# Rail-mounted laboratory robot arm

**Who needs it**
- Analytical laboratories, buying from our catalogue, that carry vials, tubes and microplates between instruments on both sides of a bench rail, day and night.
- The product is a jointed arm with a two-finger gripper. It rides on our existing rail carriage, which has its own drive.

**Targets**
- Payload 0.5 kg continuously, 2.5 kg briefly.
- Reach 440 mm from the rail's centre on either side: gripper down, fingertips level with the arm's foot.
- Side to side in 3 s.
- Repeatability ±0.3 mm.
- At least 20 gripper turns one way, for screw caps.
- Finger opening changes by 35 mm or more; up to 38 N at each fingertip.
- On power loss or emergency stop, neither arm nor sample drops. It restarts from any pose without a homing move.
- At most 9 kg, and 220 mm of the rail's length.

**What it must fit**
- Carriage: takes skirts 122 mm apart inside. Three M5 threads a side at 62 mm pitch, 16 mm below its bearing ledges; one middle thread is 7 mm off centre. Guide pin needs a 6.5 mm slot.
- Controller: 32 V, 192 W, one RS-485 pair, and a 32 V stop line that is live only while running. All come by a 16-way flat cable with a 2 × 8 plug.
- Our fingers: tips 75 mm beyond a Ø6 pin with a tapered nose and a groove 1.2 wide, Ø4 at its floor; 4 mm key.

**Surroundings**
- Indoor bench, wiped with mild detergent. No grease on samples.

**Business**
- 300 a year; works cost up to €7,000.
- We build laboratory instruments. Tooling must pay back within three years' sales. Fitters work at a bench with hand tools, and have no rig for setting gears.

---

## From fingertip to link length

With the gripper down, I allow 162 mm from wrist axis to fingertips: 52 to the hand's back, 35 to the finger pin and 75 of finger. The shoulder stands 313 above the foot, so the wrist works 313 − 162 = 151 below it. Reaching 440 there takes √(440² + 151²) = 465 mm of link. I make the links 260 and 253, so the elbow stays bent at the target.

Four cases size the arm: 0.5 kg held all day, 2.5 kg lifted briefly, an emergency stop, and 38 N on a 75 mm finger.

## Folding four bodies into 220 mm of rail

| Question | Loses | Wins |
|---|---|---|
| Order of links along the rail | Each beside the last: the hand's end comes about 246 mm from the tower's outer face | Forearm in the tower's plane, upper arm and wrist in the next, 2 mm gaps: 193.5 mm in all |
| Elbow motor | At the elbow: 0.42 kg × 9.81 × 0.26 = 1.1 N m more at the shoulder | At the shoulder, with a belt along the link |
| Reducer | Planetary: 0.5° of play is 4.5 mm at 513 mm | Strain wave set, flat and hollow |
| Grip motor | In the hand: wires must cross an endless axis | In the wrist, with its shaft through the hollow spindle |
| Links | Milled from solid: a 3.6 kg billet for the upper arm alone | Investment castings |

Die casting loses too: 900 arms in three years are unlikely to repay dies for four large castings.

## What each axis needs and gets

I estimate 1.3 kg for the upper arm, 1.1 for the forearm, 0.7 for the wrist and 0.4 for the hand. Stretched level, these load the shoulder with about 12 N m. The payload adds its weight × 0.675 m with the gripper pointing outward. Values are in N m, with ratings rounded down.

| Joint | Motor × gearing × efficiency | 0.5 kg needs / rated | 2.5 kg needs / peak | Brake |
|---|---|---|---|---|
| Shoulder | 0.18 × 200 × 0.65 | 15 / 23.4 | 28.5 / 35 | 50 |
| Elbow | 0.11 × 160 × 0.65 | 6.4 / 11.4 | 14.6 / 18.3 | 24 |
| Pitch | 0.045 × 160 × 0.65 | 1.1 / 4.6 | 4.2 / 10 | 6.4 |

With the gripper down, 2.5 kg asks about 24 N m of the shoulder. A 2:1 belt therefore precedes each strain wave set. Without it the shoulder would peak at about 17 N m and the elbow at 9, and the pitch brake would hold only 3.2 N m. The belts also bring the elbow and pitch motors nearer the tower.

The strain wave sets are 100:1 at the shoulder and 80:1 at elbow and pitch. With 80:1 the shoulder would peak at 28 N m, just short of its 28.5, and more current would overload its plug's 3 A contacts. With 50:1 the pitch brake would hold 4.0 of 4.2 N m, and the stop line has no current left for a stronger one. The price is speed: 80°/s at the shoulder takes its motor's full rated speed, and the pitch turns at 110°/s.

The twist drive gives 0.5 × 44/20 × 0.9 = 1.0 N m. The grip drive gives 55 N on both racks together, and 78 N at peak.

## One joint in three sizes

A crossed roller bearing sits in the casting. A spacer clamps it and carries the reducer's outer ring. A hollow steel hub runs in the bearing and takes the next link on its face. Picked shims make the bearing stand 0.02 proud, so the screws clamp it.

Grease must stay in, but the pitch motor gives only 0.045 × 2 = 0.09 N m at the reducer's input, too little to spend on a rubbing lip. A sleeve therefore runs in the lid with 0.3 mm of gap and two grease grooves.

To restart from any pose, each of these three joints has an engraved ring read across the link gap. The shoulder's has 300 marks of 1.2°. One motor turn is 360/200 = 1.8°, so the ring identifies the turn, and the motor's encoder, absolute within that turn, gives the exact angle. With an index alone, elbow and pitch would first turn by up to 2.25° to find it. Their rings have marks of 1.8° and 2.1° for a motor turn of 2.25°; the readers' line sensors also see where the marks' edges lie, and so read finer than a mark.

## A hand that turns without end

No wire enters the hand. The grip shaft passes through the spindle to a pinion between two racks. When the hand twists, the grip motor turns along, and the difference between them moves the jaws 20 mm each.

Each jaw runs on two Ø5 rods with four ball bushes, 22 mm apart along the rod. From rack to fingertip is 101.6 mm, so a bush bears 38 × 101.6/(2 × 22) = 88 N of its rated 167. A frame round the pinion holds the rods in the middle and cuts their free span from 133 to 57 mm.

A sprung catch drops into the groove of each finger's pin. Dowels place the racks and the gearmotor bridge, so no gear needs setting.

## Wires through the joints, and a safe stop

The bus runs from board to board as far as the forearm in Ø3.5 leads, which pass the shoulder and elbow hubs; their 5.5 mm plugs clear the 6.2 mm ferrules. They twist freely there. The pitch joint swings ±180° with little free length, so it has a slip ring.

The stop line alone feeds all five brakes. They close even if a sinking arm feeds the main supply back. The grip brake holds 0.02 × 44 = 0.88 N m at the pinion, or 110 N on the two racks, so a hand at rest keeps its grip. In a stop amid a twist, each degree between hand and grip shaft shifts a jaw by 0.14 mm; whether the grip survives that has to be worked out.

## Materials and processes at 300 a year

| Pieces | Material | Process, and what it asks |
|---|---|---|
| Saddle, torso, two links | A356 | Investment cast; 3 mm walls on the torso and links, bores cut from one milled datum |
| Four covers | PC-ABS V0 | Injection moulded; 2 mm wall, 1° draft |
| Hubs | Steel C45 | Turned; bearing seats ground |
| Spacers, lids, sleeves, joint pulleys | 6061-T6 | Turned; pulley grooves milled |
| Wrist blocks, hand shell, carriages, rod supports, finger mounts | 6061-T6 | Milled |
| Motor plates, bridge, hand plate, wrist cover | 5052-H32 | Laser cut; the wrist cover folded |
| Code rings, pressure rings, retainer | Stainless 304 | Laser cut |
| Spindle, grip shaft, pinions | Stainless 303 | Turned; pinions hobbed |
| Twist gear, racks | Brass C360 | Turned or milled; teeth cut |
| Rack guides, mount caps, cable clamps | Acetal | Milled |
| Torque arm, cable guard | PA12 | Nylon powder printing, no tool |

Motors, reducers, bearings, belts, rods, readers and the slip ring are bought.

## Building it and opening it again

1. Torso and upper arm each get their bearing, hub, reducer and pulley.
2. The hand is built round its rods, then hung in the wrist. The wrist brings the pitch hub into the forearm's bearing; reducer and pulley follow.
3. Torso goes on saddle, upper arm on the shoulder hub, forearm on the elbow hub. Bus leads pass through plug first.
4. Motors slide in 6.5 mm on slotted plates to take their belts, then out to tension them. Those of shoulder and pitch are fitted before torso and forearm are mounted; the elbow's covers the shoulder hub, so it follows the upper arm's bus lead.
5. Encoder zeros are stored and the covers go on.

Boards and belts lie behind screwed covers. The main fuse is behind the rear one.

## Check against the brief

- **0.5 kg continuously:** met by calculation; 15 of 23.4 N m at the shoulder.
- **Day and night:** not shown; the life of reducers, belts and leads, and the motors' heat under closed covers, have to be worked out.
- **2.5 kg briefly:** the motors lift it by calculation; the grip is open until our fingers are known to have a lip; to be tested. With the gripper outward the shoulder needs 28.5 of 35 N m, the elbow 14.6 of 18.3 and the pitch 4.2 of 10. The shoulder's reducer is then 28.5/28 = 1.02 times at its rating. Strain wave sets usually bear that briefly, but the maker's peak limit is to be checked. Gripper down the shoulder needs 24 N m, within that rating. Plain fingers need friction of 24.5/(2 × 38) = 0.32, which leaves no margin, so a load this heavy must rest on a lip.
- **Reach 440 mm:** met; √(513² − 151²) = 490 mm, with the shoulder at 107° of its 110°.
- **3 s across:** at full reach, 214° at 80°/s is 2.7 s plus ramps; to be tested. The pitch turns 146° meanwhile, which takes it 1.3 s plus ramps. At 440 mm the bent elbow cuts the shoulder's turn to 169°, or 2.1 s.
- **±0.3 mm:** to be tested.
- **20 turns:** met; no limit.
- **Opening, 35 mm:** met; 40 mm.
- **38 N a finger:** not shown; 78/2 = 39 N at peak, less friction, leaves no margin. It must be measured, and the current limit raised if it falls short. Continuously it is 27 N.
- **Power loss:** not shown for a sample gripped amid a twist, as said above. At rest the brakes hold by calculation, even 2.5 kg with the gripper outward: that asks 28.5 of 50 N m at the shoulder, 14.6 of 24 at the elbow and 4.2 of 6.4 at the pitch. The pitch brake's other 2.2 N m must stop load, hand and motor, which I estimate at 0.26 kg m² about the joint. From 110°/s, or 1.92 rad/s, that takes 1.92² × 0.26/(2 × 2.2) = 0.22 rad, about 13°. With all joints braking at once it takes more; to be tested. The five brakes take 0.49 A of the stop line's 0.5 A. A hard stop can load the reducers up to the brakes' 50, 24 and 6.4 N m, above their ratings of 28, 15 and 5.4; to be tested, once the maker's momentary limits are shown to cover them.
- **Restart without homing:** met for the twist, and for shoulder, elbow and pitch, whose rings and motor encoders together give the angle at standstill. Missed for the jaws, which find their zero at a stop and would let go of a held sample to do so. The grip motor's output shaft needs an encoder that is absolute within a turn. The jaws' whole travel is 20/8 rad = 143° of the pinion, so that shaft's angle less the twist's places them. Where its ring and reader go has still to be worked out: bridge and spindle stand 6.6 mm apart, and the grip shaft's coupling takes 6 of them.
- **9 kg and 220 mm:** met; 8.0 kg and 193.5 mm.
- **Carriage, plug and fingers:** met for carriage and plug: skirts 122 mm apart, holes 62 apart and 16 below the ledges, one 7 off centre, slot 6.5, plug 2 × 8. The finger mounts have a Ø6 hole, a 1 mm catch and a 4 mm key slot; where groove and key sit on a finger is to be checked.
- **192 W:** not shown; motor ratings take 5.8 of 6 A with logic, encoders and brakes, and the 0.2 A left must also feed the jaws' encoder. The logic's current is to be measured. All motors at their limits bring this to 8.9 A, so the controller must stagger peaks; whether it can has to be asked.
- **Bench use:** painted castings and smooth covers wipe down, but the joints have no outer seals, so no splashing. Grease retention is to be tested. The hand's bushes and racks lie over the sample behind open slots; a shield against their grease isn't in the model yet.
- **Cost:** not costed. Investment castings, bought reducers and untooled small parts serve it.
- **Tooling payback:** not costed; only castings and covers need large tools.
- **Hand tools, no gear setting:** met by dowels and picked shims; 0.12 mm of backlash allows 0.16 mm of centre error.

Two more points stay open. Gripping uses about half of the twist drive's torque; whether the other 0.5 N m turns the screw caps must be asked. Shoulder and elbow have no hard stops, so only software keeps the bus leads from overtwisting; stops just beyond ±110° and ±155° must be added.

The model that follows doesn't have the jaws' absolute encoder, these stops or the hand's grease shield. Please don't release it until all three are in: without the encoder, a restart lets go of a held sample.

design.py (build123d, millimetres) builds the pieces and their assembly, and ends with product, the parts list, where each made piece names the folder of its shop programs. Its other words: bodies: what moves as one, the first standing still; joins: how the copies of a body hold; joints: a tree, each at 0 in the pose drawn; stops: copies that meet at the end of a range; couples: gears, screws, belts and cables; springs: their two ends; cables: drawn only; order: each copy with the way it comes from, and how far; show: about six seconds of the product at work; stands: false if it is held, hung or bolted down; mounted: what a wall, door or bench holds; part_of: the larger machine; carries: the load of its use; yearly: how many are made in a year; spec: the ratings, loads, sizes and flows of such a product; drives: what moves each axis; tools: tool points with their payload. Part 1 of 4:

FILE: design.py
import math
from dataclasses import dataclass
from functools import cache

from build123d import *


# ---------------------------------------------------------------- skeleton and pose
SHOULDER_Z = 313
UPPER_L, FORE_L = 260, 253  # the hand, pointing down, reaches 540 with its far side; pointing outward, 610 with its finger mounts
SHOULDER_R, ELBOW_R, WRIST_R = 50, 36, 32  # round ends of the links
TOWER_Y = -44.5  # inner face of the tower
GAP = 2  # between neighbouring links
SHOULDER_A, ELBOW_A, PITCH_A, TWIST_A = -22.6, 76, 95.5, -8  # from upright, from straight, from straight, from square
SHOULDER_RANGE, ELBOW_RANGE, PITCH_RANGE, JAW_TRAVEL = 110, 155, 180, 20

# ---------------------------------------------------------------- threads and fits
THREAD_PITCH = {1.6: 0.35, 2: 0.4, 2.5: 0.45, 3: 0.5, 4: 0.7, 5: 0.8}
CLEARANCE = {1.6: 1.8, 2: 2.4, 2.5: 2.9, 3: 3.4, 4: 4.5, 5: 5.5}
SINK_D = {2: 4, 2.5: 5.7, 3: 6.8}  # countersinks for ISO 7046 (M2) and ISO 10642
SLIP, PRESS, BOND = 0.03, 0.02, 0.02  # play of a slip fit, interference of a press fit, and room for retaining compound, on the diameter
NIP = 0.02  # shims, picked to each bearing's measured width, make it stand this far proud of its seat, so that screws clamp it
LEAD_IN = 0.4
DRILL_POINT = 0.3  # height of a 118 degree point, in diameters

# ---------------------------------------------------------------- saddle
SADDLE_W, SADDLE_L, SADDLE_H = 142, 186, 107
SKIRT_T, SKIRT_H, OPENING_H, OPENING_CHAMFER = 10, 86, 90, 10
SKIRT_HOLE_Y, SKIRT_HOLE_Z = (-62, 0, 62), 8  # for the M5 screws of the rail's carriage
SKIRT_HOLE_SHIFT = 7  # the middle hole of the notched skirt stands aside
NOTCH_Y, NOTCH_W, NOTCH_H, NOTCH_FLARE = -9, 6.5, 12, 3
RIB_W, RIB_T, RIB_Z = 14, 3, 24  # ribs whose milled ledges rest on the carriage
WELL_W, WELL_L, WELL_Z = 72, 166, 95  # well under the torso
RIBBON_SLOT, RIBBON_AT = (9, 28), (-30, -22)
TORSO_SCREWS = [(x, y) for x in (-43.5, 43.5) for y in (-65, 70)]
TORSO_DOWELS = [(43.5, -30), (-43.5, 40)]
TORSO_DOWEL_D, TORSO_DOWEL_L = 4, 12

# ---------------------------------------------------------------- castings: z runs from the closed face into the tray, y along the link
WALL, EDGE_R, CORNER_R = 3, 3, 1.5
TOWER_T, UPPER_T, FORE_T = 42.5, 38.5, 32.5  # up to the cover's seam
BOX_L, BOX_H = 131.5, 103
TORSO_FOOT = SADDLE_H - SHOULDER_Z
BOX_TOP = TORSO_FOOT + BOX_H
RAIL_W, RAIL_H = 12.5, 12  # feet of the torso
TOWER_SCREWS = [(x, TORSO_FOOT + y) for x in (-41.5, 41.5) for y in (8, 142)]
REAR_SCREWS = [(x, y) for x in (-41.5, 41.5) for y in (TORSO_FOOT + 8, BOX_TOP - 8.5)]
UPPER_SCREWS = [(0, 58), (0, 213)]
FORE_SCREWS = [(0, 49), (0, 194)]
COVER_TAP, COVER_POST_R = 8, 5
PAD_H, RECESS = 7, 1.5  # pad and register for the hub of the joint before
PRESSURE_RING_BORE, PRESSURE_RING_T = 11, 1.5  # steel under the heads of the link's screws
MOTOR_HOLE = 50  # width of the slot in the torso's bulkhead, for the motor and its lead
TORSO_CABLE_WAY, TORSO_CABLE_WAY_D = (-30, BOX_TOP - 20), 12  # for the bus, through the bulkhead
GROMMET_BORE, GROMMET_D, GROMMET_LIP = 8, 16, 2
MOTOR_POST_R, MOTOR_TAP = 3.8, 8
BOARD_POST_R, BOARD_POST_H, BOARD_TAP = 3, 8, 5.2
TOWER_BOARD_Y, UPPER_BOARD_Y, FORE_BOARD_Y = -82, 172, 156
TOWER_CLIP = (-36, -48, 28.5, 0)  # x, y and height of a cable clip's post, and the clip's turn
UPPER_CLIPS = ((-28, 61, 13.3, 0), (-15, 132, 7, 215), (-24, 213, 36.5, 0), (21, 100, 28.5, 0), (21, 122, 17.5, 0))  # bus in (two), bus out, motor lead, reader lead
FORE_CLIPS = ((-15, 49, 26.5, 180), (15, 49, 30.5, 0))  # bus, reader lead
CLIP_POST_R, CLIP_TAP = 4.5, 7.5
CLIP_W, CLIP_REACH, CLIP_RISE, CLIP_T, CLIP_HOLE = 10, 9.5, 2.7, 2.4, 4.4  # P-clip
UPPER_PLUGS, UPPER_PLUG_Z = (163, 238), 23
FORE_PLUGS, FORE_PLUG_Z = (146, 218), 18.5
PLUG_D, PLUG_T, PLUG_SHANK, PLUG_PRESS, PLUG_HOLE_DEPTH = 18, 1.5, 10, 0.05, 5.5

# ---------------------------------------------------------------- covers: z runs outward from the seam
COVER_H, COVER_WALL, COVER_R, DRAFT = 6, 2, 4, 1
BAND_H, BAND_IN = 1.5, 0.6  # the narrow band along each seam
GATE_T, GATE_POCKET_D, GATE_POCKET_DEPTH = 1, 5, 0.8  # the torso's covers are gated at the foot, and pockets in the saddle take the vestiges
GATE_POCKETS = [(0, TOWER_Y + way * (seam + BAND_H + GATE_T / 2)) for way, seam in ((-1, TOWER_T), (1, BOX_L))]
SCREW_WELL_D, SCREW_SEAT, COVER_BOSS_R = 8.6, 3, 5.8
HOUSING_H, HOUSING_TOP, HOUSING_R = 104.5, 43, 6.5  # motor housing on the upper arm's cover
HOUSING_SCREWS, HOUSING_STANDOFF_L, STANDOFF_TAP = ((-19, -33), (19, -33)), 100, 7  # they hold the housing's far end
HOUSING_POST_H = UPPER_T + HOUSING_H - COVER_H - HOUSING_STANDOFF_L

# ---------------------------------------------------------------- pitch joints
PILOT_H, PILOT_FLAT, CODE_PLAY = 1.5, 1, 0.2  # a boss on the closed face centres the code ring, and its flat clocks it
BEARING_Z, ROLLER_SHIM_T, HUB_FLANGE_Z = 0.5, 0.2, -0.2
BEARING_FLOOR = BEARING_Z - ROLLER_SHIM_T + NIP
CUP_BOSS_T, CUP_CLEAR, SPACER_LIP_T = 3.5, 2.7, 2
SEAL_D, SEAL_GAP, SEAL_L, GENERATOR_HUB_D = 30, 0.3, 3.5, 28  # a gap seal, so that nothing rubs on a reducer's fast input
SEAL_GROOVES, SEAL_GROOVE_W, SEAL_GROOVE_DEPTH = (0.9, 2.3), 0.6, 0.6  # they hold a collar of grease
LID_T, LID_SKIRT, LID_WALL = 1.8, 1, 1.5
O_RING_CORD, O_GROOVE_W, O_GROOVE_DEPTH = 1, 1.3, 0.75
TUBE_BORE, TUBE_D, TUBE_PILOT, TUBE_END = 7.6, 10, 11, 9.8
FERRULE_BORE, FERRULE_D, FERRULE_H, FERRULE_STEM, FERRULE_MOUTH_R, FERRULE_PRESS = 6.2, 10.5, 3.3, 4, 2, 0.08  # the bus's plugs pass its bore
SLIP_RING_D, SLIP_RING_L, SLIP_FLANGE_D, SLIP_FLANGE_T, SLIP_SHAFT_D, SLIP_SHAFT_L = 7.5, 28, 11, 1.5, 4, 4  # in the pitch hub
SLIP_TAB_L, SLIP_TAB_H, SLIP_FLATS = 7, 3, 2.4
ARM_A, ARM_W, ARM_Z, ARM_SCREW, ARM_EAR_R, ARM_NOSE_D = -29, 8, (32.3, 36), (-5.5, -39), 4.3, 6.8  # the slip ring's torque arm
GUARD_A, GUARD_W, GUARD_Y, GUARD_Z = 20, 8, (-6, 22), (13, 19.8)  # the bus's guard under the elbow motor's pulley
GUARD_EARS, GUARD_EAR_T, GUARD_LEG_X, GUARD_BUS_Z, GUARD_GROOVE_W = [(x, 0) for x in (-22.5, 22.5)], 2, (16.5, 19.5), 16, 4
RING_GROOVE_D, RING_T = 9.5, 0.8
DOWEL_D, DOWEL_L = 2, 8
CUP_RELIEF_D, CUP_RELIEF_DEPTH = 2.7, 7  # behind the pitch hub's threads for the cup, which are cut from its flange
CODE_T, CODE_W, CODE_TRACK, CODE_MARK, CODE_DEPTH, CODE_BITS = 0.8, 8, 4, 0.9, 0.3, 9
READER_SCREWS, READER_WINDOW, READER_W, READER_T, READER_SEAT, READER_PAD_W = 8, 9, 10, 2, 6, 25  # the window takes in nine marks
BELT_PITCH, BELT_W, BELT_LAND, BELT_BACK, BELT_MID = 3, 6, 0.38, 0.8, 8  # HTD 3M
GROOVE_D, GROOVE_DEPTH = 2, 1.3
MOTOR_TEETH, JOINT_TEETH = 18, 36
PULLEY_HALF, PULLEY_FLANGE_T, JOINT_FLANGE_D = BELT_W / 2 + 0.3, 0.8, 38  # both pulleys of a belt have two flanges
PULLEY_SPIGOT, PULLEY_SPIGOT_H, PULLEY_BORE = 18, 2, 13.6
PULLEY_PCD, PULLEY_CBORE, PULLEY_SEAT = 23, 5, 8.3
PULLEY_BEARING = (TUBE_D, 15, 4)  # 6700
MOTOR_PCD, MOTOR_PILOT, SHAFT_D, SHAFT_FLAT = 28, 15, 6, 2.5
SLIDE_IN, SLIDE_OUT = 6.5, 1.5  # of a motor from where its belt is taut; 5.4 inward let the belt drop over a flange
SLOT_SHIFT = (SLIDE_IN - SLIDE_OUT) / 2
CODE_WHEEL_D, CODE_WHEEL_T = 32, 0.3  # the flat motor has no room behind its brake, so its encoder reads a wheel on its pulley
HEAD_Y, HEAD_FOOT_W, HEAD_COLUMN, HEAD_REACH, HEAD_Z = -28.5, 6, 8, 19.5, (10, 12.6)  # that encoder's read head, on the motor plate


def pitch_radius(teeth):
    return teeth * BELT_PITCH / (2 * math.pi)


def circle_of(count, diameter, first=0):
    return [(diameter / 2 * math.cos(a), diameter / 2 * math.sin(a)) for a in (math.radians(first + 360 * k / count) for k in range(count))]


def corners_of(x, y, about=(0, 0)):
    return [(about[0] + i * x, about[1] + k * y) for i, k in ((-1, -1), (1, -1), (1, 1), (-1, 1))]


@dataclass(frozen=True)
class Plate:
    """A slotted motor plate."""

    w: float
    h: float
    t: float
    slots: tuple
    to_belt: float
    tapped: tuple = ()


@dataclass(frozen=True)
class Joint:
    """One size of pitch joint. z runs from the closed face of the link that carries it into that link."""

    end_r: float
    bearing: tuple  # crossed roller bearing: bore, outside, width
    spline_d: float
    spline_w: float
    spline_pcd: float
    spline_count: int
    spline_screw: float
    cup_d: float
    set_h: float  # of the strain wave set
    hub_pcd: float
    hub_m: float
    hub_tap: float  # depth of the hub's threads, about two diameters
    link_screw: float
    cup_screw: float
    o_ring: float
    ratio: int
    belt_teeth: int
    plate: Plate

    bearing_top = property(lambda j: BEARING_Z + j.bearing[2])
    lip_d = property(lambda j: j.bearing[1] - 5)
    flange_d = property(lambda j: j.lip_d - 1)
    step_d = property(lambda j: j.bearing[0] + 6)
    top = property(lambda j: j.bearing_top + j.set_h)
    spline_z = property(lambda j: j.top - j.spline_w)
    barrel_h = property(lambda j: j.spline_z + 3)
    spline_tap = property(lambda j: j.spline_screw - j.set_h - LID_T + 0.8)
    spline_holes = property(lambda j: circle_of(j.spline_count, j.spline_pcd))
    link_holes = property(lambda j: circle_of(6, j.hub_pcd))
    cup_holes = property(lambda j: circle_of(6, j.hub_pcd, 30))
    dowel = property(lambda j: (0, j.bearing[0] / 2 + 2.5))
    code_r = property(lambda j: j.end_r - EDGE_R - CODE_W / 2)
    pilot_r = property(lambda j: j.code_r - CODE_W / 2)
    belt_z = property(lambda j: j.top + BELT_MID)

    @property
    def centres(self):
        """Distance between the pulleys at which the belt is taut."""
        straight = (self.belt_teeth - (MOTOR_TEETH + JOINT_TEETH) / 2) * BELT_PITCH / 2
        return (straight + math.sqrt(straight**2 - 2 * (pitch_radius(JOINT_TEETH) - pitch_radius(MOTOR_TEETH)) ** 2)) / 2


MOTOR_PLATE, FLAT_PLATE = Plate(76, 50, 3, (32, 15), 5.5), Plate(58, 63, 2, (25, 23.5), 4.5, ((-READER_SCREWS, HEAD_Y), (READER_SCREWS, HEAD_Y)))
# Flat strain wave sets of sizes 20, 17 and 14; the cup's boss and the generator's hub are drilled to order.
SHOULDER = Joint(SHOULDER_R, (30, 55, 10), 70, 6, 62, 12, 22, 50.8, 14, 22, 4, 8.2, 14, 10, 54, 100, 130, MOTOR_PLATE)
ELBOW = Joint(ELBOW_R, (25, 41, 8), 60, 5, 54, 8, 20, 43.2, 12.5, 18, 3, 6, 12, 8, 46, 80, 200, MOTOR_PLATE)
PITCH = Joint(WRIST_R, (20, 36, 8), 50, 4.5, 44, 6, 18, 35.6, 11, 15.6, 2.5, 5, 8, 8, 37, 80, 135, FLAT_PLATE)
SHOULDER_MOTOR_Y, ELBOW_MOTOR_Y, PITCH_MOTOR_Y = -SHOULDER.centres, UPPER_L - ELBOW.centres, FORE_L - PITCH.centres
SHOULDER_POST_H = SHOULDER.belt_z - MOTOR_PLATE.to_belt - MOTOR_PLATE.t
ELBOW_POST_H = ELBOW.belt_z + MOTOR_PLATE.to_belt
PITCH_POST_H = PITCH.belt_z - FLAT_PLATE.to_belt - FLAT_PLATE.t
SHOULDER_MOTOR, ELBOW_MOTOR, PITCH_MOTOR = (40, 71), (35, 71), (54, 11)  # can: diameter, length
BRAKE, FLAT_BRAKE, ENCODER_D, ENCODER_L = (37, 15), (26, 6.5), 30, 11

# ---------------------------------------------------------------- wrist: z runs along the twist axis toward the hand
WRIST_W, WRIST_D, WRIST_BACK, WRIST_FRONT = 60, 67, -63, 44
WRIST_PLATE_T, WRIST_END_T, WRIST_LUG_H, WRIST_EDGE_R, SKIN_T, SKIN_GAP = 6, 5, 11, 3, 1.5, 0.15
PLATE_FACE = WRIST_PLATE_T - WRIST_D / 2
CAP_FACE, BASE_FACE = WRIST_BACK + WRIST_END_T, WRIST_FRONT - WRIST_END_T
BASE_TOP = BASE_FACE - WRIST_LUG_H
WRIST_SCREW_X, CAP_SCREW_Z, BASE_SCREW_Z = (-13, 13), CAP_FACE + 6, BASE_FACE - 6
WRIST_SCREWS = [(x, y) for y in (BASE_SCREW_Z, CAP_SCREW_Z) for x in WRIST_SCREW_X]
WRIST_SCREW_L, WRIST_TAP, CAP_LUG_T, CAP_LUG_H = 12, 7, 6, 10
SKIN_SCREW, SKIN_SCREW_L, SKIN_TAP = 2, 5, 4.5
TWIST_BEARING, GRIP_BEARING = (15, 28, 7), (SHAFT_D, 13, 5)  # 6902 and 686
TWIST_LIP_D, TWIST_SHIM_T, RETAINER_T, RETAINER_EAR_R = 25, 0.3, 1.5, 4
TWIST_PAIR = 2 * TWIST_BEARING[2] + TWIST_SHIM_T  # the shim lies between the outer rings, so the pair is set back to back
RETAINER_HOLES, TWIST_SEAT = circle_of(4, 45), TWIST_PAIR - NIP
MODULE, GEAR_TEETH, PINION_TEETH, BACKLASH = 0.8, 44, 20, 0.06
GEAR_W, GEAR_HUB_D, GEAR_NOSE_D, GEAR_HUB_L, PINION_W, PINION_HUB_D, PINION_L = 5, 22, 17.4, 2, 6, 13, 12
GEAR_Z = BASE_TOP - GEAR_HUB_L - GEAR_W
MAGNET_RING, MAGNET_STEP, MAGNET_GAP = (23, 32, 1), 0.5, 0.4  # absolute scale of the twist axis, on a spigot behind the gear's teeth
TWIST_READER_A, TWIST_READER_R, TWIST_READER_W, LEAD_NOTCH_W = -67, 15, 7, 4  # the reader stands outside the sweep of the circlip's lugs
KEY_W, KEY_L, KEY_DEPTH = 3, 6, 1.8  # DIN 6885 A
CIRCLIP_GROOVE, CIRCLIP_T, CIRCLIP_BACK, CIRCLIP_GAP = 14.3, 1, 2.2, 3.3  # DIN 471
CIRCLIP_LUG_H, CIRCLIP_LUG_W, CIRCLIP_HOLE = 3.6, 3.4, 1.7
SHIM_D, SHIM_T = 21, 0.3  # under the circlip, picked to take up the end float and press the inner rings 0.02 further together
TWIST_MOTOR_A = 53
TWIST_MOTOR_AT = circle_of(1, MODULE * (GEAR_TEETH + PINION_TEETH), TWIST_MOTOR_A)[0]
GEARMOTOR_D, GEARMOTOR_L, GEARMOTOR_PILOT, GEARMOTOR_PCD, CAP_POCKET = 22, 70, 12, 17, 3
STANDOFFS, STANDOFF_L, BRIDGE_T = [(-18.5, -19), (18.5, -19), (-18.5, 24)], 16, 2.5
BRIDGE_DOWELS, BRIDGE_DOWEL_D, BRIDGE_DOWEL_L, BRIDGE_DOWEL_IN = [(23.5, -10), (-10, 26.5)], 4, 26, 7  # they hold the gears' centre distance
BRIDGE_Z = BASE_TOP - STANDOFF_L - BRIDGE_T
WRIST_BOARD_AT = (-26, 4, -22.5)
WRIST_CABLE_WAY = 7
HAND_Z = 52
SPINDLE_NECK, SPINDLE_BORE, SPINDLE_FLANGE_D, SPINDLE_FLANGE_T = 17.5, 7, 30, 3
SPINDLE_TOP = GEAR_Z - 2.4 - HAND_Z
SPINDLE_HOLES = circle_of(4, 24.4, 45)
COUPLING_D, COUPLING_L, SOCKET_DEPTH = 12, 6, 5  # head of the grip shaft

# ---------------------------------------------------------------- hand: z runs from its back toward the fingers
HAND_L, HAND_W, HAND_H, HAND_WALL, HAND_BACK, HAND_R, HAND_EDGE_R, HAND_POCKET_R = 150, 48, 25, 2.5, 3, 3, 2, 3.3
HAND_PLATE_T, HAND_RIM_R, HAND_SLOT_FROM = 2, 1, 5
HAND_NOTCH_X, HAND_NOTCH_W, HAND_NOTCH_TO = 21.5, 4, 8.5  # one in the side of each slot
HAND_FLOOR = HAND_H - HAND_PLATE_T
HAND_SCREWS, HAND_BOSS_R, HAND_ROOT_R, HAND_TAP, HAND_SCREW_L = corners_of(41, 18.5), 2.5, 2.8, 7, 8
GUIDE_SCREWS = [(x, z) for x in (11, 19.3) for z in (5, 18.5)]
GUIDE_X, GUIDE_GAP = (8.5, 25), 0.3  # the gap behind a rack takes up what rods, frame and shell scatter
RACK_Z, RACK_W, RACK_H, RACK_RELIEF, RACK_X, RACK_TEETH = HAND_BACK + SPINDLE_FLANGE_T + 0.4, 6, 4.5, 0.3, (-4, 58), 12
RACK_PITCH_Y = MODULE * PINION_TEETH / 2
RACK_BACK = RACK_PITCH_Y - MODULE + RACK_W
ROD_D, ROD_Y, ROD_Z, ROD_L = 5, 9.5, 16.75, 144  # held at both ends and in the middle
BALL_BUSH_D, BALL_BUSH_L = 10, 15  # two on each rod, flush with the carriage's ends; 38 N on a finger of 75 mm put 88 N on each
CARRIAGE_X, CARRIAGE_W, CARRIAGE_Z = (29.5, 66.5), 30.7, (RACK_Z + RACK_H, HAND_FLOOR - 0.4)
RACK_HEAD_X, RACK_HEAD_Y, RACK_HEAD_R, RACK_TAP = 31, -1, 3.5, 6.2  # the rack's head reaches in between the rods
RACK_SCREWS, RACK_DOWELS, MOUNT_SCREWS = [(x, 2.2) for x in (38.5, 45)], [(x, 2.5) for x in (33.5, 54)], [(x, 0) for x in (50, 58)]
LEDGE_X, LEDGE_Z, LEDGE_TAP, BLOCK_TOP, BLOCK_PLAY = 66.8, 13, 5, 21, 0.1  # rod blocks and rod frame stand on ledges in the shell
ROD_BLOCK_X, ROD_BLOCK_W, ROD_BLOCK_SCREWS = (CARRIAGE_X[1], HAND_L / 2 - HAND_WALL - BLOCK_PLAY), 36, [(69.5, y) for y in (-14.5, 14.5)]
FRAME_X, FRAME_SHOULDER_Y, FRAME_EAR_X, FRAME_WINDOW = CARRIAGE_X[0] - JAW_TRAVEL, 13.5, 4, (14, 29, 2.2)
FRAME_SCREWS = [(0, y) for x, y in HAND_SCREWS[1:3]]
MOUNT_X, MOUNT_Z, MOUNT_T, MOUNT_R, TONGUE_X, MOUNT_TAP = (45, 74), (25.5, 45), 6, 2.5, (47, 61), 6
TONGUE_Z, TONGUE_PLAY = CARRIAGE_Z[1] - 2, 0.05  # a mount's tongue stands in a groove of its carriage
MOUNT_MID = sum(MOUNT_Z) / 2
FINGER_HOLE, FINGER_HOLE_X = 6, 51.5  # for a finger's pin, which has a tapered nose and a groove 4 x 1.2 for the catch
KEY_SLOT_X, KEY_SLOT_W, KEY_SLOT_DEPTH = (59, 70.3), 4, 1.5  # in both faces of a mount: one keys the finger, the other clears the catch's spring
CAP_SCREWS, MOUNT_CAP_T, MOUNT_CAP_R = [(47.5, -8.1), (47.5, 8.1), (72.3, 0)], 4, 1
CAP_RECESS_D, CAP_RECESS_DEPTH = 4, 1  # the screws' recesses are open to the cap's edge
CATCH_W, CATCH_T, CATCH_R, HOOK_X, HOOK_Y, HOOK_NOTCH, HOOK_NOTCH_D = 12.6, 1, 0.8, (32.5, 40.7), -0.3, (36.2, -2.3), 3.8
CATCH_TRAVEL, CATCH_EYE, CATCH_LEAD_IN, CATCH_END, CATCH_PLAY = 1.4, 7, 0.5, 61, 0.2  # the rim of its eye stands 0.9 into the finger's hole
CATCH_STOP_D, CATCH_STOP_X, CHANNEL_END, CHANNEL_R = 3, 58, 64, 2.2  # a peg of the cap stands in a slot of the catch
SPRING_D, SPRING_WIRE, SPRING_COILS, SPRING_FREE, SPRING_L = 3.6, 0.4, 6, 10.5, 8  # 2.8 to 4.4 N
SPIGOT_L, SPIGOT_W, SPRING_POCKET_W, SPRING_POCKET_DEPTH, SPRING_POCKET_R = 3, 2.4, 6, 2.5, 1.3

# ---------------------------------------------------------------- boards and cables
BOARD_L, BOARD_W, BOARD_T, BOARD_HOLE = 64, 57, 1.6, 2.7
BOARD_HOLES = corners_of(28, 19)
SOCKETS = {"bus in": (-12, 23, 0), "bus out": (12, 23, 0), "motor": (-7, -24.5, 0), "reader": (13.5, -24.5, 0)}  # x, y, turn; both rows stand outside the belt
WRIST_BOARD_L, WRIST_BOARD_W, WRIST_BOARD_HOLES = 68, 46, [(-30, y) for y in (-19, 19)]
WRIST_SOCKETS = {"bus in": (22.5, 17.5, 0), "twist motor": (13.3, -18, 0), "grip motor": (-12.8, -18, 0), "pitch reader": (-2.5, 18, 180), "twist reader": (19, -9, 0)}
MOTOR_WAYS, READER_WAYS, WAY_PITCH, HEADER_W, HEADER_H, MATED_H = 9, 4, 2.5, 5.75, 7, 9.8  # JST XH
BUS_WAYS, BUS_HEADER_D, BUS_PIN_CIRCLE, BUS_PLUG_D, BUS_KEY = 12, 8.5, 6.4, 5.5, 0.5  # micro circular connector, keyed by a flat
ENTRY_L, ENTRY_W, ENTRY_HOLES, ENTRY_AT, ENTRY_POST_H = 50, 44, corners_of(21, 18), (6, RIBBON_AT[1]), 4
ENTRY_RIBBON, ENTRY_BUS = (-12, 0), (18, 0, 0)
RIBBON_W, RIBBON_T, IDC_L, IDC_W, IDC_H = 20.3, 1, 24.8, 6, 10.5  # 16 ways at 1.27
CLAMP_L, CLAMP_W, CLAMP_T, CLAMP_GAP = 42, 6, 3, 0.8  # two halves squeeze the flat cable
BUS_D, THIN_LEAD_D, SENSOR_LEAD_D, BEND = 3.5, 2, 1.5, 3.1  # the radius of a bend is in diameters


# ================================================================ features
DOWN, UP = (Align.CENTER, Align.CENTER, Align.MAX), (Align.CENTER, Align.CENTER, Align.MIN)


def level(z):
    return Plane.XY.offset(z)


def underside(z):
    """A face at z that looks down; its y is the piece's y, its x is reversed."""
    return Plane(origin=(0, 0, z), x_dir=(-1, 0, 0), z_dir=(0, 0, -1))


def mirrored(points):
    return [(-x, y) for x, y in points]


def carried(frame, at):
    """Where a point of a frame's plane lies."""
    return tuple((frame * Pos(*at)).position)[:2]


def holes(face, points, d, depth, pointed=False):
    with Locations(face), Locations(*points):
        Cylinder(d / 2, depth, align=DOWN, mode=Mode.SUBTRACT)
        if pointed:
            with Locations((0, 0, -depth)):
                Cone(0, d / 2, DRILL_POINT * d, align=DOWN, mode=Mode.SUBTRACT)


def tapped(face, points, m, depth):
    """Blind threads, drilled two pitches deeper."""
    holes(face, points, m, depth)
    holes(face, points, m - THREAD_PITCH[m], depth + 2 * THREAD_PITCH[m], pointed=True)


def reamed(face, points, d, depth):
    """Blind dowel holes: the reamer runs a little past the depth, and the drill past the reamer."""
    holes(face, points, d, depth + 0.7)
    holes(face, points, round(d - 0.2, 1), depth + 1.5, pointed=True)


def sinks(face, points, d):
    """Countersinks of 90 degrees, also as the lead-in of a bore."""
    with Locations(face), Locations(*points):
        Cone(0, d / 2, d / 2, align=DOWN, mode=Mode.SUBTRACT)


def seat(face, d, depth, at=(0, 0)):
    """A bore with its lead-in."""
    holes(face, [at], d, depth)
    with Locations(face), Locations(at):
        Cone(d / 2, d / 2 + LEAD_IN, LEAD_IN, align=DOWN, mode=Mode.SUBTRACT)


def posts(points, r, top, floor=WALL):
    with Locations(level(floor)), Locations(*points):
        Cylinder(r, top - floor, align=UP)
        Cone(r + 1, r, 1, align=UP)


def turned(*outline):
    """The half section through the z axis, from (diameter, z) corners; a third number chamfers that corner."""
    with BuildSketch(Plane.XZ) as section:
        Polygon(*[(p[0] / 2, p[1]) for p in outline], align=None)
        for d, z, size in (p for p in outline if len(p) == 3):
            chamfer(section.vertices().sort_by_distance((d / 2, z, 0))[0], size)
    return section.sketch


def block(x, y, z, mode=Mode.ADD):
    with Locations((sum(x) / 2, sum(y) / 2, sum(z) / 2)):
        Box(abs(x[1] - x[0]), abs(y[1] - y[0]), abs(z[1] - z[0]), mode=mode)


def link_outline(r1, r2, length):
    lean = math.asin((r1 - r2) / length)
    a, b = (r1 * math.cos(lean), r1 * math.sin(lean)), (r2 * math.cos(lean), length + r2 * math.sin(lean))
    with BuildSketch() as outline:
        with BuildLine():
            Line(a, b)
            ThreePointArc(b, (0, length + r2), (-b[0], b[1]))
            Line((-b[0], b[1]), (-a[0], a[1]))
            ThreePointArc((-a[0], a[1]), (0, -r1), a)
        make_face()
    return outline.sketch


def link_side(r1, r2, length, side, along, z):
    """The narrow face of a link at a station along it, looking outward."""
    lean = math.asin((r1 - r2) / length)
    out = Vector(side * math.cos(lean), math.sin(lean), 0)
    return Plane(origin=out * r1 + Vector(-side * math.sin(lean), math.cos(lean), 0) * along + Vector(0, 0, z), x_dir=(0, 0, 1), z_dir=out)


def arch_outline(r, foot):
    with BuildSketch() as outline:
        with BuildLine():
            Polyline((-r, 0), (-r, foot), (r, foot), (r, 0))
            ThreePointArc((r, 0), (0, r), (-r, 0))
        make_face()
    return outline.sketch


def disc(d, y=0):
    with BuildSketch() as outline, Locations((0, y)):
        Circle(d / 2)
    return outline.sketch


def box_outline(half, foot, top, r):
    with BuildSketch() as outline:
        Polygon((-half, foot), (half, foot), (half, top), (-half, top), align=None)
        fillet(outline.vertices().group_by(Axis.Y)[-1], r)
    return outline.sketch


def prism(outline, z0, z1, rounded=0, at_top=False, taper=0, skip_foot=False):
    """An outline drawn from z0 to z1, with the edge of one end rounded."""
    with BuildPart() as body:
        extrude(level(z0) * outline, z1 - z0, dir=(0, 0, 1), taper=taper)
        if rounded:
            rim = body.edges().group_by(Axis.Z)[-1 if at_top else 0]
            fillet(rim.sort_by(Axis.Y)[1:] if skip_foot else rim, rounded)
    return body.part


def gear_outline(teeth):
    """Involute teeth of 20 degrees, one of them centred on the x axis."""
    pitch = MODULE * teeth / 2
    base, tip, root = pitch * math.cos(math.radians(20)), pitch + MODULE, pitch - 1.25 * MODULE
    involute = lambda r: math.tan(a := math.acos(min(base / r, 1))) - a
    half = lambda r: (math.pi * MODULE / 2 - BACKLASH) / (2 * pitch) + involute(pitch) - involute(r)
    with BuildSketch() as outline:
        with BuildLine():
            for k in range(teeth):
                at = lambda r, side, n=k: (r * math.cos(a := 2 * math.pi * n / teeth + side * half(r)), r * math.sin(a))
                start = max(base, root + 0.2)
                Line(at(root, -1), at(start, -1))
                ThreePointArc(at(start, -1), at(pitch, -1), at(tip, -1))
                Line(at(tip, -1), at(tip, 1))
                ThreePointArc(at(tip, 1), at(pitch, 1), at(start, 1))
                Polyline(at(start, 1), at(root, 1), at(root, -1, k + 1))
        make_face()
    return outline.sketch


def groove_floor(teeth):
    """Radius at which the round floor of a belt groove has its centre."""
    return pitch_radius(teeth) - BELT_LAND - GROOVE_DEPTH + GROOVE_D / 2


def belt_grooves(teeth):
    with BuildSketch() as grooves:
        with PolarLocations(groove_floor(teeth) + 1, teeth):
            SlotCenterToCenter(2, GROOVE_D)
    return grooves.sketch


# ================================================================ saddle and castings; stock is what the foundry leaves for machining
def skirt_holes(side):
    return [y + (SKIRT_HOLE_SHIFT if side > 0 and y == 0 else 0) for y in SKIRT_HOLE_Y]


ENTRY_POSTS = [(ENTRY_AT[0] + x, ENTRY_AT[1] + y) for x, y in ENTRY_HOLES]


def saddle_casting(stock=0):
    outer, inner = SADDLE_W / 2, SADDLE_W / 2 - SKIRT_T
    side = [(inner - OPENING_CHAMFER, OPENING_H), (inner, OPENING_H - OPENING_CHAMFER), (inner, 0), (outer, 0), (outer, SKIRT_H), (SHOULDER_R - stock, SADDLE_H + stock)]
    with BuildPart() as saddle:
        with BuildSketch(Plane.XZ):
            Polygon(*side, *mirrored(side)[::-1], align=None)
        extrude(amount=SADDLE_L / 2, both=True)
        for way in (-1, 1):
            for y in skirt_holes(way):
                block((way * (inner - RIB_T), way * inner), (y - RIB_W / 2, y + RIB_W / 2), (RIB_Z - stock, OPENING_H))
                if stock:
                    block((way * (inner - stock), way * inner), (y - RIB_W / 2, y + RIB_W / 2), (0, RIB_Z))
        with BuildSketch() as well:
            RectangleRounded(WELL_W, WELL_L, 6)
        add(prism(well.sketch, WELL_Z, SADDLE_H + 2, CORNER_R), mode=Mode.SUBTRACT)
        posts(ENTRY_POSTS, BOARD_POST_R, WELL_Z + ENTRY_POST_H + stock, WELL_Z)
        with BuildSketch(level(OPENING_H)), Locations(RIBBON_AT):
            RectangleRounded(*RIBBON_SLOT, 3)
        extrude(amount=SADDLE_H - OPENING_H, mode=Mode.SUBTRACT)
        cut_notch(stock)
    return saddle.part


def cut_notch(stock):
    """The notch for the carriage's guide pin; its flared mouth stays as cast."""
    half, centre = NOTCH_W / 2 - stock, NOTCH_H - NOTCH_W / 2
    side = [(NOTCH_W / 2 + NOTCH_FLARE + 1, -1), (half, NOTCH_FLARE + stock), (half, centre)]
    with BuildSketch(Plane.YZ.offset(SADDLE_W / 2)) as notch:
        with Locations((NOTCH_Y, 0)):
            Polygon(*side, *mirrored(side)[::-1], align=None)
        with Locations((NOTCH_Y, centre)):
            Circle(half)
    extrude(notch.sketch, SKIRT_T, dir=(-1, 0, 0), mode=Mode.SUBTRACT)


def make_saddle():
    with BuildPart() as saddle:
        add(saddle_casting())
        holes(level(SADDLE_H), TORSO_SCREWS, CLEARANCE[5], SADDLE_H - OPENING_H)
        holes(level(SADDLE_H), TORSO_DOWELS, TORSO_DOWEL_D - PRESS, SADDLE_H - OPENING_H)
        holes(level(SADDLE_H), GATE_POCKETS, GATE_POCKET_D, GATE_POCKET_DEPTH)
        tapped(level(WELL_Z + ENTRY_POST_H), ENTRY_POSTS, 2.5, BOARD_TAP)
        holes(Plane.YZ.offset(SADDLE_W / 2), [(y, SKIRT_HOLE_Z) for y in skirt_holes(1)], CLEARANCE[5], SKIRT_T)
        holes(Plane.YZ.offset(SKIRT_T - SADDLE_W / 2), [(y, SKIRT_HOLE_Z) for y in skirt_holes(-1)], CLEARANCE[5], SKIRT_T)
    return saddle.part


def pilot_outline(j, y=0, grown=0):
    with BuildSketch() as outline:
        with Locations((0, y)):
            Circle(j.pilot_r + grown)
        with Locations((0, y - j.pilot_r - grown + PILOT_FLAT)):
            Rectangle(2 * j.pilot_r, 2 * PILOT_FLAT, align=(Align.CENTER, Align.MAX), mode=Mode.SUBTRACT)
    return outline.sketch


def joint_seats(j, y, stock):
    """The code ring's boss, the seats of the circular spline and of the output bearing, and the way out for the hub."""
    add(prism(pilot_outline(j, y, stock), -PILOT_H - stock, 0))
    for d, floor, top in ((j.spline_d, j.bearing_top, j.barrel_h), (j.bearing[1], BEARING_FLOOR, j.bearing_top)):
        if stock:
            add(prism(disc(d - 2 * stock, y), floor + stock, top + stock, stock), mode=Mode.SUBTRACT)
        else:
            seat(level(top), d, top - floor, (0, y))
    holes(level(j.bearing_top), [(0, y)], j.lip_d - 2 * stock, j.bearing_top + PILOT_H + stock)


def board_posts(y):
    return [(py, y + px) for px, py in BOARD_HOLES]


def motor_posts(j, y):
    return corners_of(*j.plate.slots, (0, y + SLOT_SHIFT))


def reader_holes(j):
    return [(x, j.code_r) for x in (-READER_SCREWS, READER_SCREWS)]


def pad_outline(j):
    """The pad that takes the screws of a hub, and the code reader beside it."""
    with BuildSketch() as pad:
        Circle(j.flange_d / 2 + 3)
        RectangleRounded(READER_PAD_W, j.code_r + READER_W / 2 + 2, 4, align=(Align.CENTER, Align.MIN))
    return pad.sketch


def reader_step(j):
    """Where the pad steps down to the reader's seat."""
    return j.code_r - READER_W / 2 - 1


def hub_register(j):
    """Register, screw holes, dowel hole, cable way and the reader's seat for the joint before this link."""
    pad = level(PAD_H)
    seat(underside(0), j.flange_d, RECESS)
    holes(pad, j.link_holes, CLEARANCE[j.hub_m], PAD_H)
    holes(pad, [j.dowel], DOWEL_D + SLIP, PAD_H)
    seat(pad, TUBE_BORE, PAD_H)
    block((-READER_PAD_W / 2, READER_PAD_W / 2), (reader_step(j), j.code_r + READER_W / 2 + 2), (READER_SEAT, PAD_H), Mode.SUBTRACT)
    holes(pad, [(0, j.code_r)], READER_WINDOW, PAD_H)
    holes(pad, reader_holes(j), 2.5, PAD_H)


def torso_casting(stock=0):
    inside, below = SHOULDER_R - WALL, TORSO_FOOT - stock
    with BuildPart() as torso:
        add(prism(arch_outline(SHOULDER_R, below), 0, TOWER_T, EDGE_R - 1, skip_foot=True))
        add(prism(box_outline(SHOULDER_R, below, BOX_TOP, EDGE_R), -BOX_L, EDGE_R + 1))
        add(prism(arch_outline(inside, below - 5), WALL, TOWER_T, CORNER_R), mode=Mode.SUBTRACT)
        add(prism(box_outline(inside, below - 5, BOX_TOP - WALL, 2), -BOX_L, 0, CORNER_R, at_top=True), mode=Mode.SUBTRACT)
        for way in (-1, 1):
            edge, foot = way * (SHOULDER_R - 1), way * (SHOULDER_R - RAIL_W)
            block((edge, foot), (below, TORSO_FOOT + RAIL_H), (-BOX_L, TOWER_T))
            block((way * (inside + 0.5), foot), (BOX_TOP - 1.5, BOX_TOP - RAIL_W), (-BOX_L, 1))
        for x, y in TOWER_SCREWS[1::2]:
            block((x, math.copysign(inside + 0.5, x)), (y - COVER_POST_R, y + COVER_POST_R), (WALL - 1, TOWER_T))
            with Locations((x, y, WALL - 1)):
                Cylinder(COVER_POST_R, TOWER_T - WALL + 1, align=UP)
        posts([(0, 0)], SHOULDER.spline_d / 2 + 3.5, SHOULDER.barrel_h)
        if stock:
            add(prism(disc(2 * SHOULDER.code_r + CODE_W + 1), -stock, 0))
        joint_seats(SHOULDER, 0, stock)
        with BuildSketch(), Locations((0, SHOULDER_MOTOR_Y + SLIDE_IN / 2)):
            SlotCenterToCenter(SLIDE_IN, MOTOR_HOLE, rotation=90)
        extrude(amount=WALL, mode=Mode.SUBTRACT)
        posts(motor_posts(SHOULDER, SHOULDER_MOTOR_Y), MOTOR_POST_R, SHOULDER_POST_H + stock)
        posts(board_posts(TOWER_BOARD_Y), BOARD_POST_R, BOARD_POST_H + stock)
        posts([TOWER_CLIP[:2]], CLIP_POST_R, TOWER_CLIP[2])
        holes(level(WALL), [TORSO_CABLE_WAY], TORSO_CABLE_WAY_D, WALL)
    return torso.part


TORSO_SOLE = Plane(origin=(0, TORSO_FOOT, TOWER_Y), x_dir=(1, 0, 0), z_dir=(0, -1, 0))


def on_sole(points):
    """Points of the saddle's top as the torso's sole has them."""
    return [(x, -y) for x, y in points]


def make_torso():
    with BuildPart() as torso:
        add(torso_casting())
        tapped(level(SHOULDER.bearing_top), SHOULDER.spline_holes, 3, SHOULDER.spline_tap)
        tapped(level(SHOULDER_POST_H), motor_posts(SHOULDER, SHOULDER_MOTOR_Y), 3, MOTOR_TAP)
        tapped(level(BOARD_POST_H), board_posts(TOWER_BOARD_Y), 2.5, BOARD_TAP)
        tapped(level(TOWER_CLIP[2]), [TOWER_CLIP[:2]], 4, CLIP_TAP)
        tapped(level(TOWER_T), TOWER_SCREWS, 3, COVER_TAP)
        tapped(underside(-BOX_L), REAR_SCREWS, 3, COVER_TAP)
        holes(TORSO_SOLE, on_sole(TORSO_SCREWS), 5, RAIL_H)
        holes(TORSO_SOLE, on_sole(TORSO_DOWELS), TORSO_DOWEL_D + SLIP, RAIL_H)
    return torso.part


@dataclass(frozen=True)
class Link:
    """A cast arm link: it hangs on the hub of one joint, and carries the next with its motor and board."""

    before: Joint
    joint: Joint
    length: float
    depth: float
    screws: tuple
    motor_y: float
    motor_post_h: float
    board_y: float
    clips: tuple
    plug_side: int
    plug_stations: tuple
    plug_z: float
    housing_posts: tuple = ()
    arm_posts: tuple = ()
    guard_holes: tuple = ()

    def outline(self, inset=0):
        return link_outline(self.before.end_r - inset, self.joint.end_r - inset, self.length)

    def side(self, way, along, z):
        return link_side(self.before.end_r, self.joint.end_r, self.length, way, along, z)

    plugs = property(lambda k: [k.side(k.plug_side, s, k.plug_z) for s in k.plug_stations])
    spline_holes = property(lambda k: [(x, k.length + y) for x, y in k.joint.spline_holes])
    barrel_r = property(lambda k: k.joint.end_r - 1.5)


ARM_POST = carried(Pos(0, FORE_L) * Rot(0, 0, ARM_A), ARM_SCREW)
GUARD_HOLES = tuple(carried(Rot(0, 0, GUARD_A), ear) for ear in GUARD_EARS)
UPPER_ARM = Link(SHOULDER, ELBOW, UPPER_L, UPPER_T, tuple(UPPER_SCREWS), ELBOW_MOTOR_Y, ELBOW_POST_H, UPPER_BOARD_Y, UPPER_CLIPS, -1, UPPER_PLUGS, UPPER_PLUG_Z, HOUSING_SCREWS, guard_holes=GUARD_HOLES)
FOREARM = Link(ELBOW, PITCH, FORE_L, FORE_T, tuple(FORE_SCREWS), PITCH_MOTOR_Y, PITCH_POST_H, FORE_BOARD_Y, FORE_CLIPS, 1, FORE_PLUGS, FORE_PLUG_Z, arm_posts=(ARM_POST,))


def link_casting(k, stock=0):
    with BuildSketch() as tray:
        add(k.outline(WALL))
        with Locations((0, k.length)):
            Circle(k.barrel_r, mode=Mode.SUBTRACT)
        fillet(tray.vertices().group_by(Axis.Y)[-1], 3)
    with BuildPart() as link:
        add(prism(k.outline(), 0, k.depth, EDGE_R))
        add(prism(tray.sketch, WALL, k.depth, CORNER_R), mode=Mode.SUBTRACT)
        add(prism(k.outline(WALL), k.joint.barrel_h, k.depth, 0.8), mode=Mode.SUBTRACT)
        if stock:  # the closed face is the datum of both joints
            add(prism(k.outline(EDGE_R), -stock, 0))
        joint_seats(k.joint, k.length, stock)
        add(prism(pad_outline(k.before), WALL, PAD_H + stock))
        fillet([e for e in link.edges().filter_by_position(Axis.Z, WALL - 0.01, WALL + 0.01) if pad_outline(k.before).face().is_inside(e @ 0.5 - Vector(0, 0, WALL), 0.01)], 1)
        posts(k.screws, COVER_POST_R, k.depth)
        posts(motor_posts(k.joint, k.motor_y), MOTOR_POST_R, k.motor_post_h + stock)
        posts(board_posts(k.board_y), BOARD_POST_R, BOARD_POST_H + stock)
        for x, y, height, turn in k.clips:
            posts([(x, y)], CLIP_POST_R, height)
        for x, y in k.arm_posts:  # with a web to the wall
            posts([(x, y)], MOTOR_POST_R, ARM_Z[0] + stock)
            block((x, x - MOTOR_POST_R - WALL), (y - WALL / 2, y + WALL / 2), (WALL - 1, k.depth - COVER_H))
        if k.housing_posts:
            posts(k.housing_posts, MOTOR_POST_R, HOUSING_POST_H + stock)
    return link.part

def machined_link(k):
    with BuildPart() as link:
        add(link_casting(k))
        hub_register(k.before)
        if k.joint is ELBOW:  # these lie deep beside the wall, so they are tapped through from the closed face, where the code ring covers them
            holes(underside(0), k.spline_holes, 3, k.joint.bearing_top)
        else:
            tapped(level(k.joint.bearing_top), k.spline_holes, 3, k.joint.spline_tap)
        tapped(level(k.depth), k.screws, 3, COVER_TAP)
        tapped(level(k.motor_post_h), motor_posts(k.joint, k.motor_y), 3, MOTOR_TAP)
        tapped(level(BOARD_POST_H), board_posts(k.board_y), 2.5, BOARD_TAP)
        for x, y, height, turn in k.clips:  # the low one in the upper arm runs through, and its screw shows
            tapped(level(height), [(x, y)], 4, CLIP_TAP)
        if k.housing_posts:
            tapped(level(HOUSING_POST_H), k.housing_posts, 3, STANDOFF_TAP)
        if k.arm_posts:
            tapped(level(ARM_Z[0]), k.arm_posts, 3, MOTOR_TAP)
        if k.guard_holes:
            holes(level(PAD_H), k.guard_holes, 2.5, PAD_H)
        for face in k.plugs:
            holes(face, [(0, 0)], PLUG_SHANK, PLUG_HOLE_DEPTH, pointed=True)
    return link.part


def make_upper_arm():
    return machined_link(UPPER_ARM)


def make_forearm():
    return machined_link(FOREARM)


PLUG_OUTLINE = [(0, -WALL), (PLUG_SHANK + PLUG_PRESS, -WALL, LEAD_IN), (PLUG_SHANK + PLUG_PRESS, 0), (PLUG_D, 0), (PLUG_D, PLUG_T, 0.6), (0, PLUG_T)]


def make_plug():
    with BuildPart() as plug:
        revolve(turned(*PLUG_OUTLINE), Axis.Z)
    return plug.part


# ================================================================ moulded covers
def cover_shape(outline, inset=0, flat_foot=False):
    """The outside of a cover or, inset by its wall, the room under it."""
    return prism(outline(inset), -1 if inset else BAND_H, COVER_H - inset, COVER_R - inset, at_top=True, taper=DRAFT, skip_foot=flat_foot)


def housing_outline(inset=0):
    with BuildSketch() as outline:
        add(UPPER_ARM.outline(inset))
        with Locations((0, HOUSING_TOP - inset)):
            Rectangle(3 * SHOULDER_R, 2 * UPPER_L, align=(Align.CENTER, Align.MIN), mode=Mode.SUBTRACT)
        fillet(outline.vertices().group_by(Axis.Y)[-1], HOUSING_R - inset)
    return outline.sketch


def housing_shape(inset=0):
    return prism(housing_outline(inset), -1 if inset else BAND_H, HOUSING_H - inset, COVER_R - inset, at_top=True, taper=DRAFT)


def screw_wells(top, screws):
    with Locations(level(top - COVER_H + SCREW_SEAT)), Locations(*screws):
        Cone(SCREW_WELL_D / 2 - 0.1, SCREW_WELL_D / 2, COVER_H - SCREW_SEAT, align=UP, mode=Mode.SUBTRACT)
    holes(level(top), screws, CLEARANCE[3], COVER_H)


def cover(outline, screws, tabs, flat_foot=False, housing=False):
    """A shell with a band along its seam, sunk screw seats, and tabs that locate it inside the casting's wall."""
    with BuildPart() as shell:
        add(cover_shape(outline, 0, flat_foot))
        add(prism(outline(BAND_IN), 0, BAND_H))
        if housing:
            add(housing_shape())
            add(housing_shape(COVER_WALL), mode=Mode.SUBTRACT)
        add(cover_shape(outline, COVER_WALL, flat_foot), mode=Mode.SUBTRACT)
        roof = COVER_H - COVER_WALL + 0.5
        with BuildSketch(level(roof)):
            with Locations(*screws):
                Circle(COVER_BOSS_R)
            for x, y in screws:  # a seat beside a wall is joined to it
                for dx, dy in circle_of(4, 2 * COVER_BOSS_R):
                    if not outline(COVER_WALL).face().is_inside((x + 1.3 * dx, y + 1.3 * dy)):
                        with Locations((x + dx, y + dy)):
                            Rectangle(COVER_BOSS_R, COVER_BOSS_R)
            add(outline(COVER_WALL - 0.6), mode=Mode.INTERSECT)
        extrude(amount=-roof, taper=DRAFT)
        screw_wells(COVER_H, screws)
        if housing:
            with BuildSketch(level(HOUSING_H - COVER_H + roof)), Locations(*HOUSING_SCREWS):
                Circle(COVER_BOSS_R)
            extrude(amount=-roof, taper=DRAFT)
            screw_wells(HOUSING_H, HOUSING_SCREWS)
        with BuildSketch(level(roof)), Locations(*tabs):
            Rectangle(3, 1.4)
        extrude(amount=-roof - 2, taper=1)
    return shell.part


TAB_IN = WALL + 2  # 0.5 clear of the cast wall


def link_tabs(k, stations):
    return [Location(k.side(way, s, 0).offset(-TAB_IN).origin) for way in (-1, 1) for s in stations]


def tower_cover_outline(inset=0):
    return arch_outline(SHOULDER_R - inset, TORSO_FOOT + 0.2 + inset)


def rear_cover_outline(inset=0):
    return box_outline(SHOULDER_R - inset, TORSO_FOOT + 0.2 + inset, BOX_TOP - inset, COVER_R + 0.5 - inset)


def make_tower_cover():
    return cover(tower_cover_outline, TOWER_SCREWS, corners_of(SHOULDER_R - TAB_IN, 70, (0, -90)), flat_foot=True)


def make_rear_cover():
    return cover(rear_cover_outline, REAR_SCREWS, corners_of(SHOULDER_R - TAB_IN, 22, (0, TORSO_FOOT + BOX_H / 2)), flat_foot=True)


def make_upper_arm_cover():
    return cover(UPPER_ARM.outline, UPPER_SCREWS, link_tabs(UPPER_ARM, (55, 140, 225)), housing=True)


def make_forearm_cover():
    return cover(FOREARM.outline, FORE_SCREWS, link_tabs(FOREARM, (25, 128, 230)))


# ================================================================ made pieces of the pitch joints
def hub_outline(j, stock=0):
    """The stock is what the lathe leaves on the bearing seats for grinding."""
    face, seat_d, ring = -GAP - RECESS, j.bearing[0] - 0.01 + 2 * stock, j.top + 2 * PULLEY_BEARING[2]
    pilot, tube, flange = TUBE_PILOT - 0.02, TUBE_D - 0.01 + 2 * stock, j.flange_d - SLIP
    return [(TUBE_BORE, face, 0.6), (flange, face, LEAD_IN), (flange, HUB_FLANGE_Z), (j.step_d, HUB_FLANGE_Z), (j.step_d, BEARING_FLOOR), (seat_d, BEARING_FLOOR),
            (seat_d, j.bearing_top, LEAD_IN + stock), (pilot, j.bearing_top), (pilot, j.top), (tube, j.top),
            (tube, ring), (RING_GROOVE_D, ring), (RING_GROOVE_D, ring + RING_T + 0.1), (tube, ring + RING_T + 0.1), (tube, j.top + TUBE_END, 0.3 + stock), (TUBE_BORE, j.top + TUBE_END, 0.5)]


def make_hub(j):
    face = underside(-GAP - RECESS)
    with BuildPart() as hub:
        revolve(turned(*hub_outline(j)), Axis.Z)
        tapped(face, j.link_holes, j.hub_m, j.hub_tap)
        if j is PITCH:  # these stand close to the tube, so they run through; thread locker seals them, and the wrist plate covers them
            holes(face, j.cup_holes, CUP_RELIEF_D, CUP_RELIEF_DEPTH, pointed=True)
            holes(face, j.cup_holes, j.hub_m, GAP + RECESS + j.bearing_top)
        else:
            tapped(level(j.bearing_top), j.cup_holes, j.hub_m, j.hub_tap)
        holes(face, [j.dowel], DOWEL_D - PRESS, GAP + RECESS + BEARING_FLOOR)
    return hub.part


def make_pressure_ring(j):
    """It spreads the load of the link's screws over the cast pad."""
    with BuildPart() as ring:
        with BuildSketch():
            Circle(j.hub_pcd / 2 + 1.2 * j.hub_m)
            Circle(PRESSURE_RING_BORE / 2, mode=Mode.SUBTRACT)
            with Locations(*j.link_holes):
                Circle(CLEARANCE[j.hub_m] / 2, mode=Mode.SUBTRACT)
        extrude(amount=PRESSURE_RING_T)
    return ring.part


FERRULE_OUTLINE = [(FERRULE_BORE, -FERRULE_STEM), (TUBE_BORE + FERRULE_PRESS, -FERRULE_STEM, 0.3), (TUBE_BORE + FERRULE_PRESS, 0), (FERRULE_D, 0), (FERRULE_D, FERRULE_H), (FERRULE_BORE, FERRULE_H)]


def make_ferrule():
    """The bus enters and leaves a hub over its rounded mouth."""
    with BuildPart() as ferrule:
        revolve(turned(*FERRULE_OUTLINE), Axis.Z)
        fillet(ferrule.edges().group_by(Axis.Z)[-1].sort_by(SortBy.LENGTH)[0], FERRULE_MOUTH_R)
    return ferrule.part


def make_cable_guard():
    """It bridges the link's screws. Its groove holds the bus in its bend out of the shoulder hub, and its roof keeps it off the pulley above."""
    (low, top), (leg, outside), ear = GUARD_Z, GUARD_LEG_X, GUARD_EARS[1][0]
    bend, ceiling = BEND * BUS_D, GUARD_BUS_Z + GUARD_GROOVE_W / 2
    with BuildPart() as guard:
        with BuildSketch(level(PAD_H)):
            SlotCenterToCenter(2 * ear, GUARD_W)
        extrude(amount=GUARD_EAR_T)
        block((-outside, outside), (-GUARD_W / 2, GUARD_W / 2), (PAD_H, top))
        block((-leg, leg), (-GUARD_W, GUARD_W), (PAD_H, low), Mode.SUBTRACT)
        block((-GUARD_W / 2, GUARD_W / 2), GUARD_Y, GUARD_Z)
        with BuildSketch(Plane.YZ) as groove:
            with Locations((bend, GUARD_BUS_Z - bend)):
                Circle(bend + GUARD_GROOVE_W / 2)
            with Locations((bend, ceiling)):
                Rectangle(GUARD_Y[1], ceiling, align=(Align.MIN, Align.MAX))
        extrude(groove.sketch, GUARD_GROOVE_W / 2, both=True, mode=Mode.SUBTRACT)
        holes(level(PAD_H + GUARD_EAR_T), GUARD_EARS, CLEARANCE[2.5], GUARD_EAR_T)
    return guard.part


SLIP_FACE = -GAP - RECESS
SLIP_SHAFT_END = SLIP_FACE + SLIP_RING_L + SLIP_SHAFT_L
ARM_END, ARM_LEAD_Z = ARM_SCREW[1] - ARM_EAR_R, SLIP_SHAFT_END + BEND * THIN_LEAD_D


def make_torque_arm():
    """Its fork holds the slip ring's shaft still, and its groove carries the lead over pulley and belt."""
    with BuildPart() as arm:
        with BuildSketch(level(ARM_Z[0])):
            Circle(ARM_W / 2)
            Rectangle(ARM_W, -ARM_END, align=(Align.CENTER, Align.MAX))
            with Locations(ARM_SCREW):
                Circle(ARM_EAR_R)
                Rectangle(-ARM_SCREW[0], 2 * ARM_EAR_R, align=(Align.MIN, Align.CENTER))
        extrude(amount=ARM_Z[1] - ARM_Z[0])
        with Locations(level(ARM_Z[0])):
            Cylinder(ARM_NOSE_D / 2, ARM_Z[0] - SLIP_SHAFT_END + SLIP_SHAFT_L / 2, align=DOWN)
        fork = SLIP_FLATS / 2 + 0.1
        block((-fork, fork), (SLIP_SHAFT_END - ARM_LEAD_Z, ARM_W), (0, ARM_Z[1]), Mode.SUBTRACT)
        block((-THIN_LEAD_D / 2, THIN_LEAD_D / 2), (ARM_END, 0), (ARM_LEAD_Z - THIN_LEAD_D / 2, ARM_Z[1]), Mode.SUBTRACT)
        holes(level(ARM_Z[1]), [ARM_SCREW], CLEARANCE[3], ARM_Z[1] - ARM_Z[0])
        sinks(level(ARM_Z[1]), [ARM_SCREW], SINK_D[3])
    return arm.part


def spacer_outline(j):
    outside, inside, low = j.spline_d - 2 * SLIP, j.cup_d + 2, j.bearing_top
    return [(j.lip_d, low), (outside, low, LEAD_IN), (outside, j.spline_z, 0.2), (inside, j.spline_z, 0.2), (inside, low + SPACER_LIP_T), (j.lip_d, low + SPACER_LIP_T)]


def make_spacer(j):
    """It clamps the bearing's outer ring and carries the circular spline; both its faces take flange sealant."""
    with BuildPart() as spacer:
        revolve(turned(*spacer_outline(j)), Axis.Z)
        holes(level(j.spline_z), j.spline_holes, CLEARANCE[3], j.set_h)
    return spacer.part
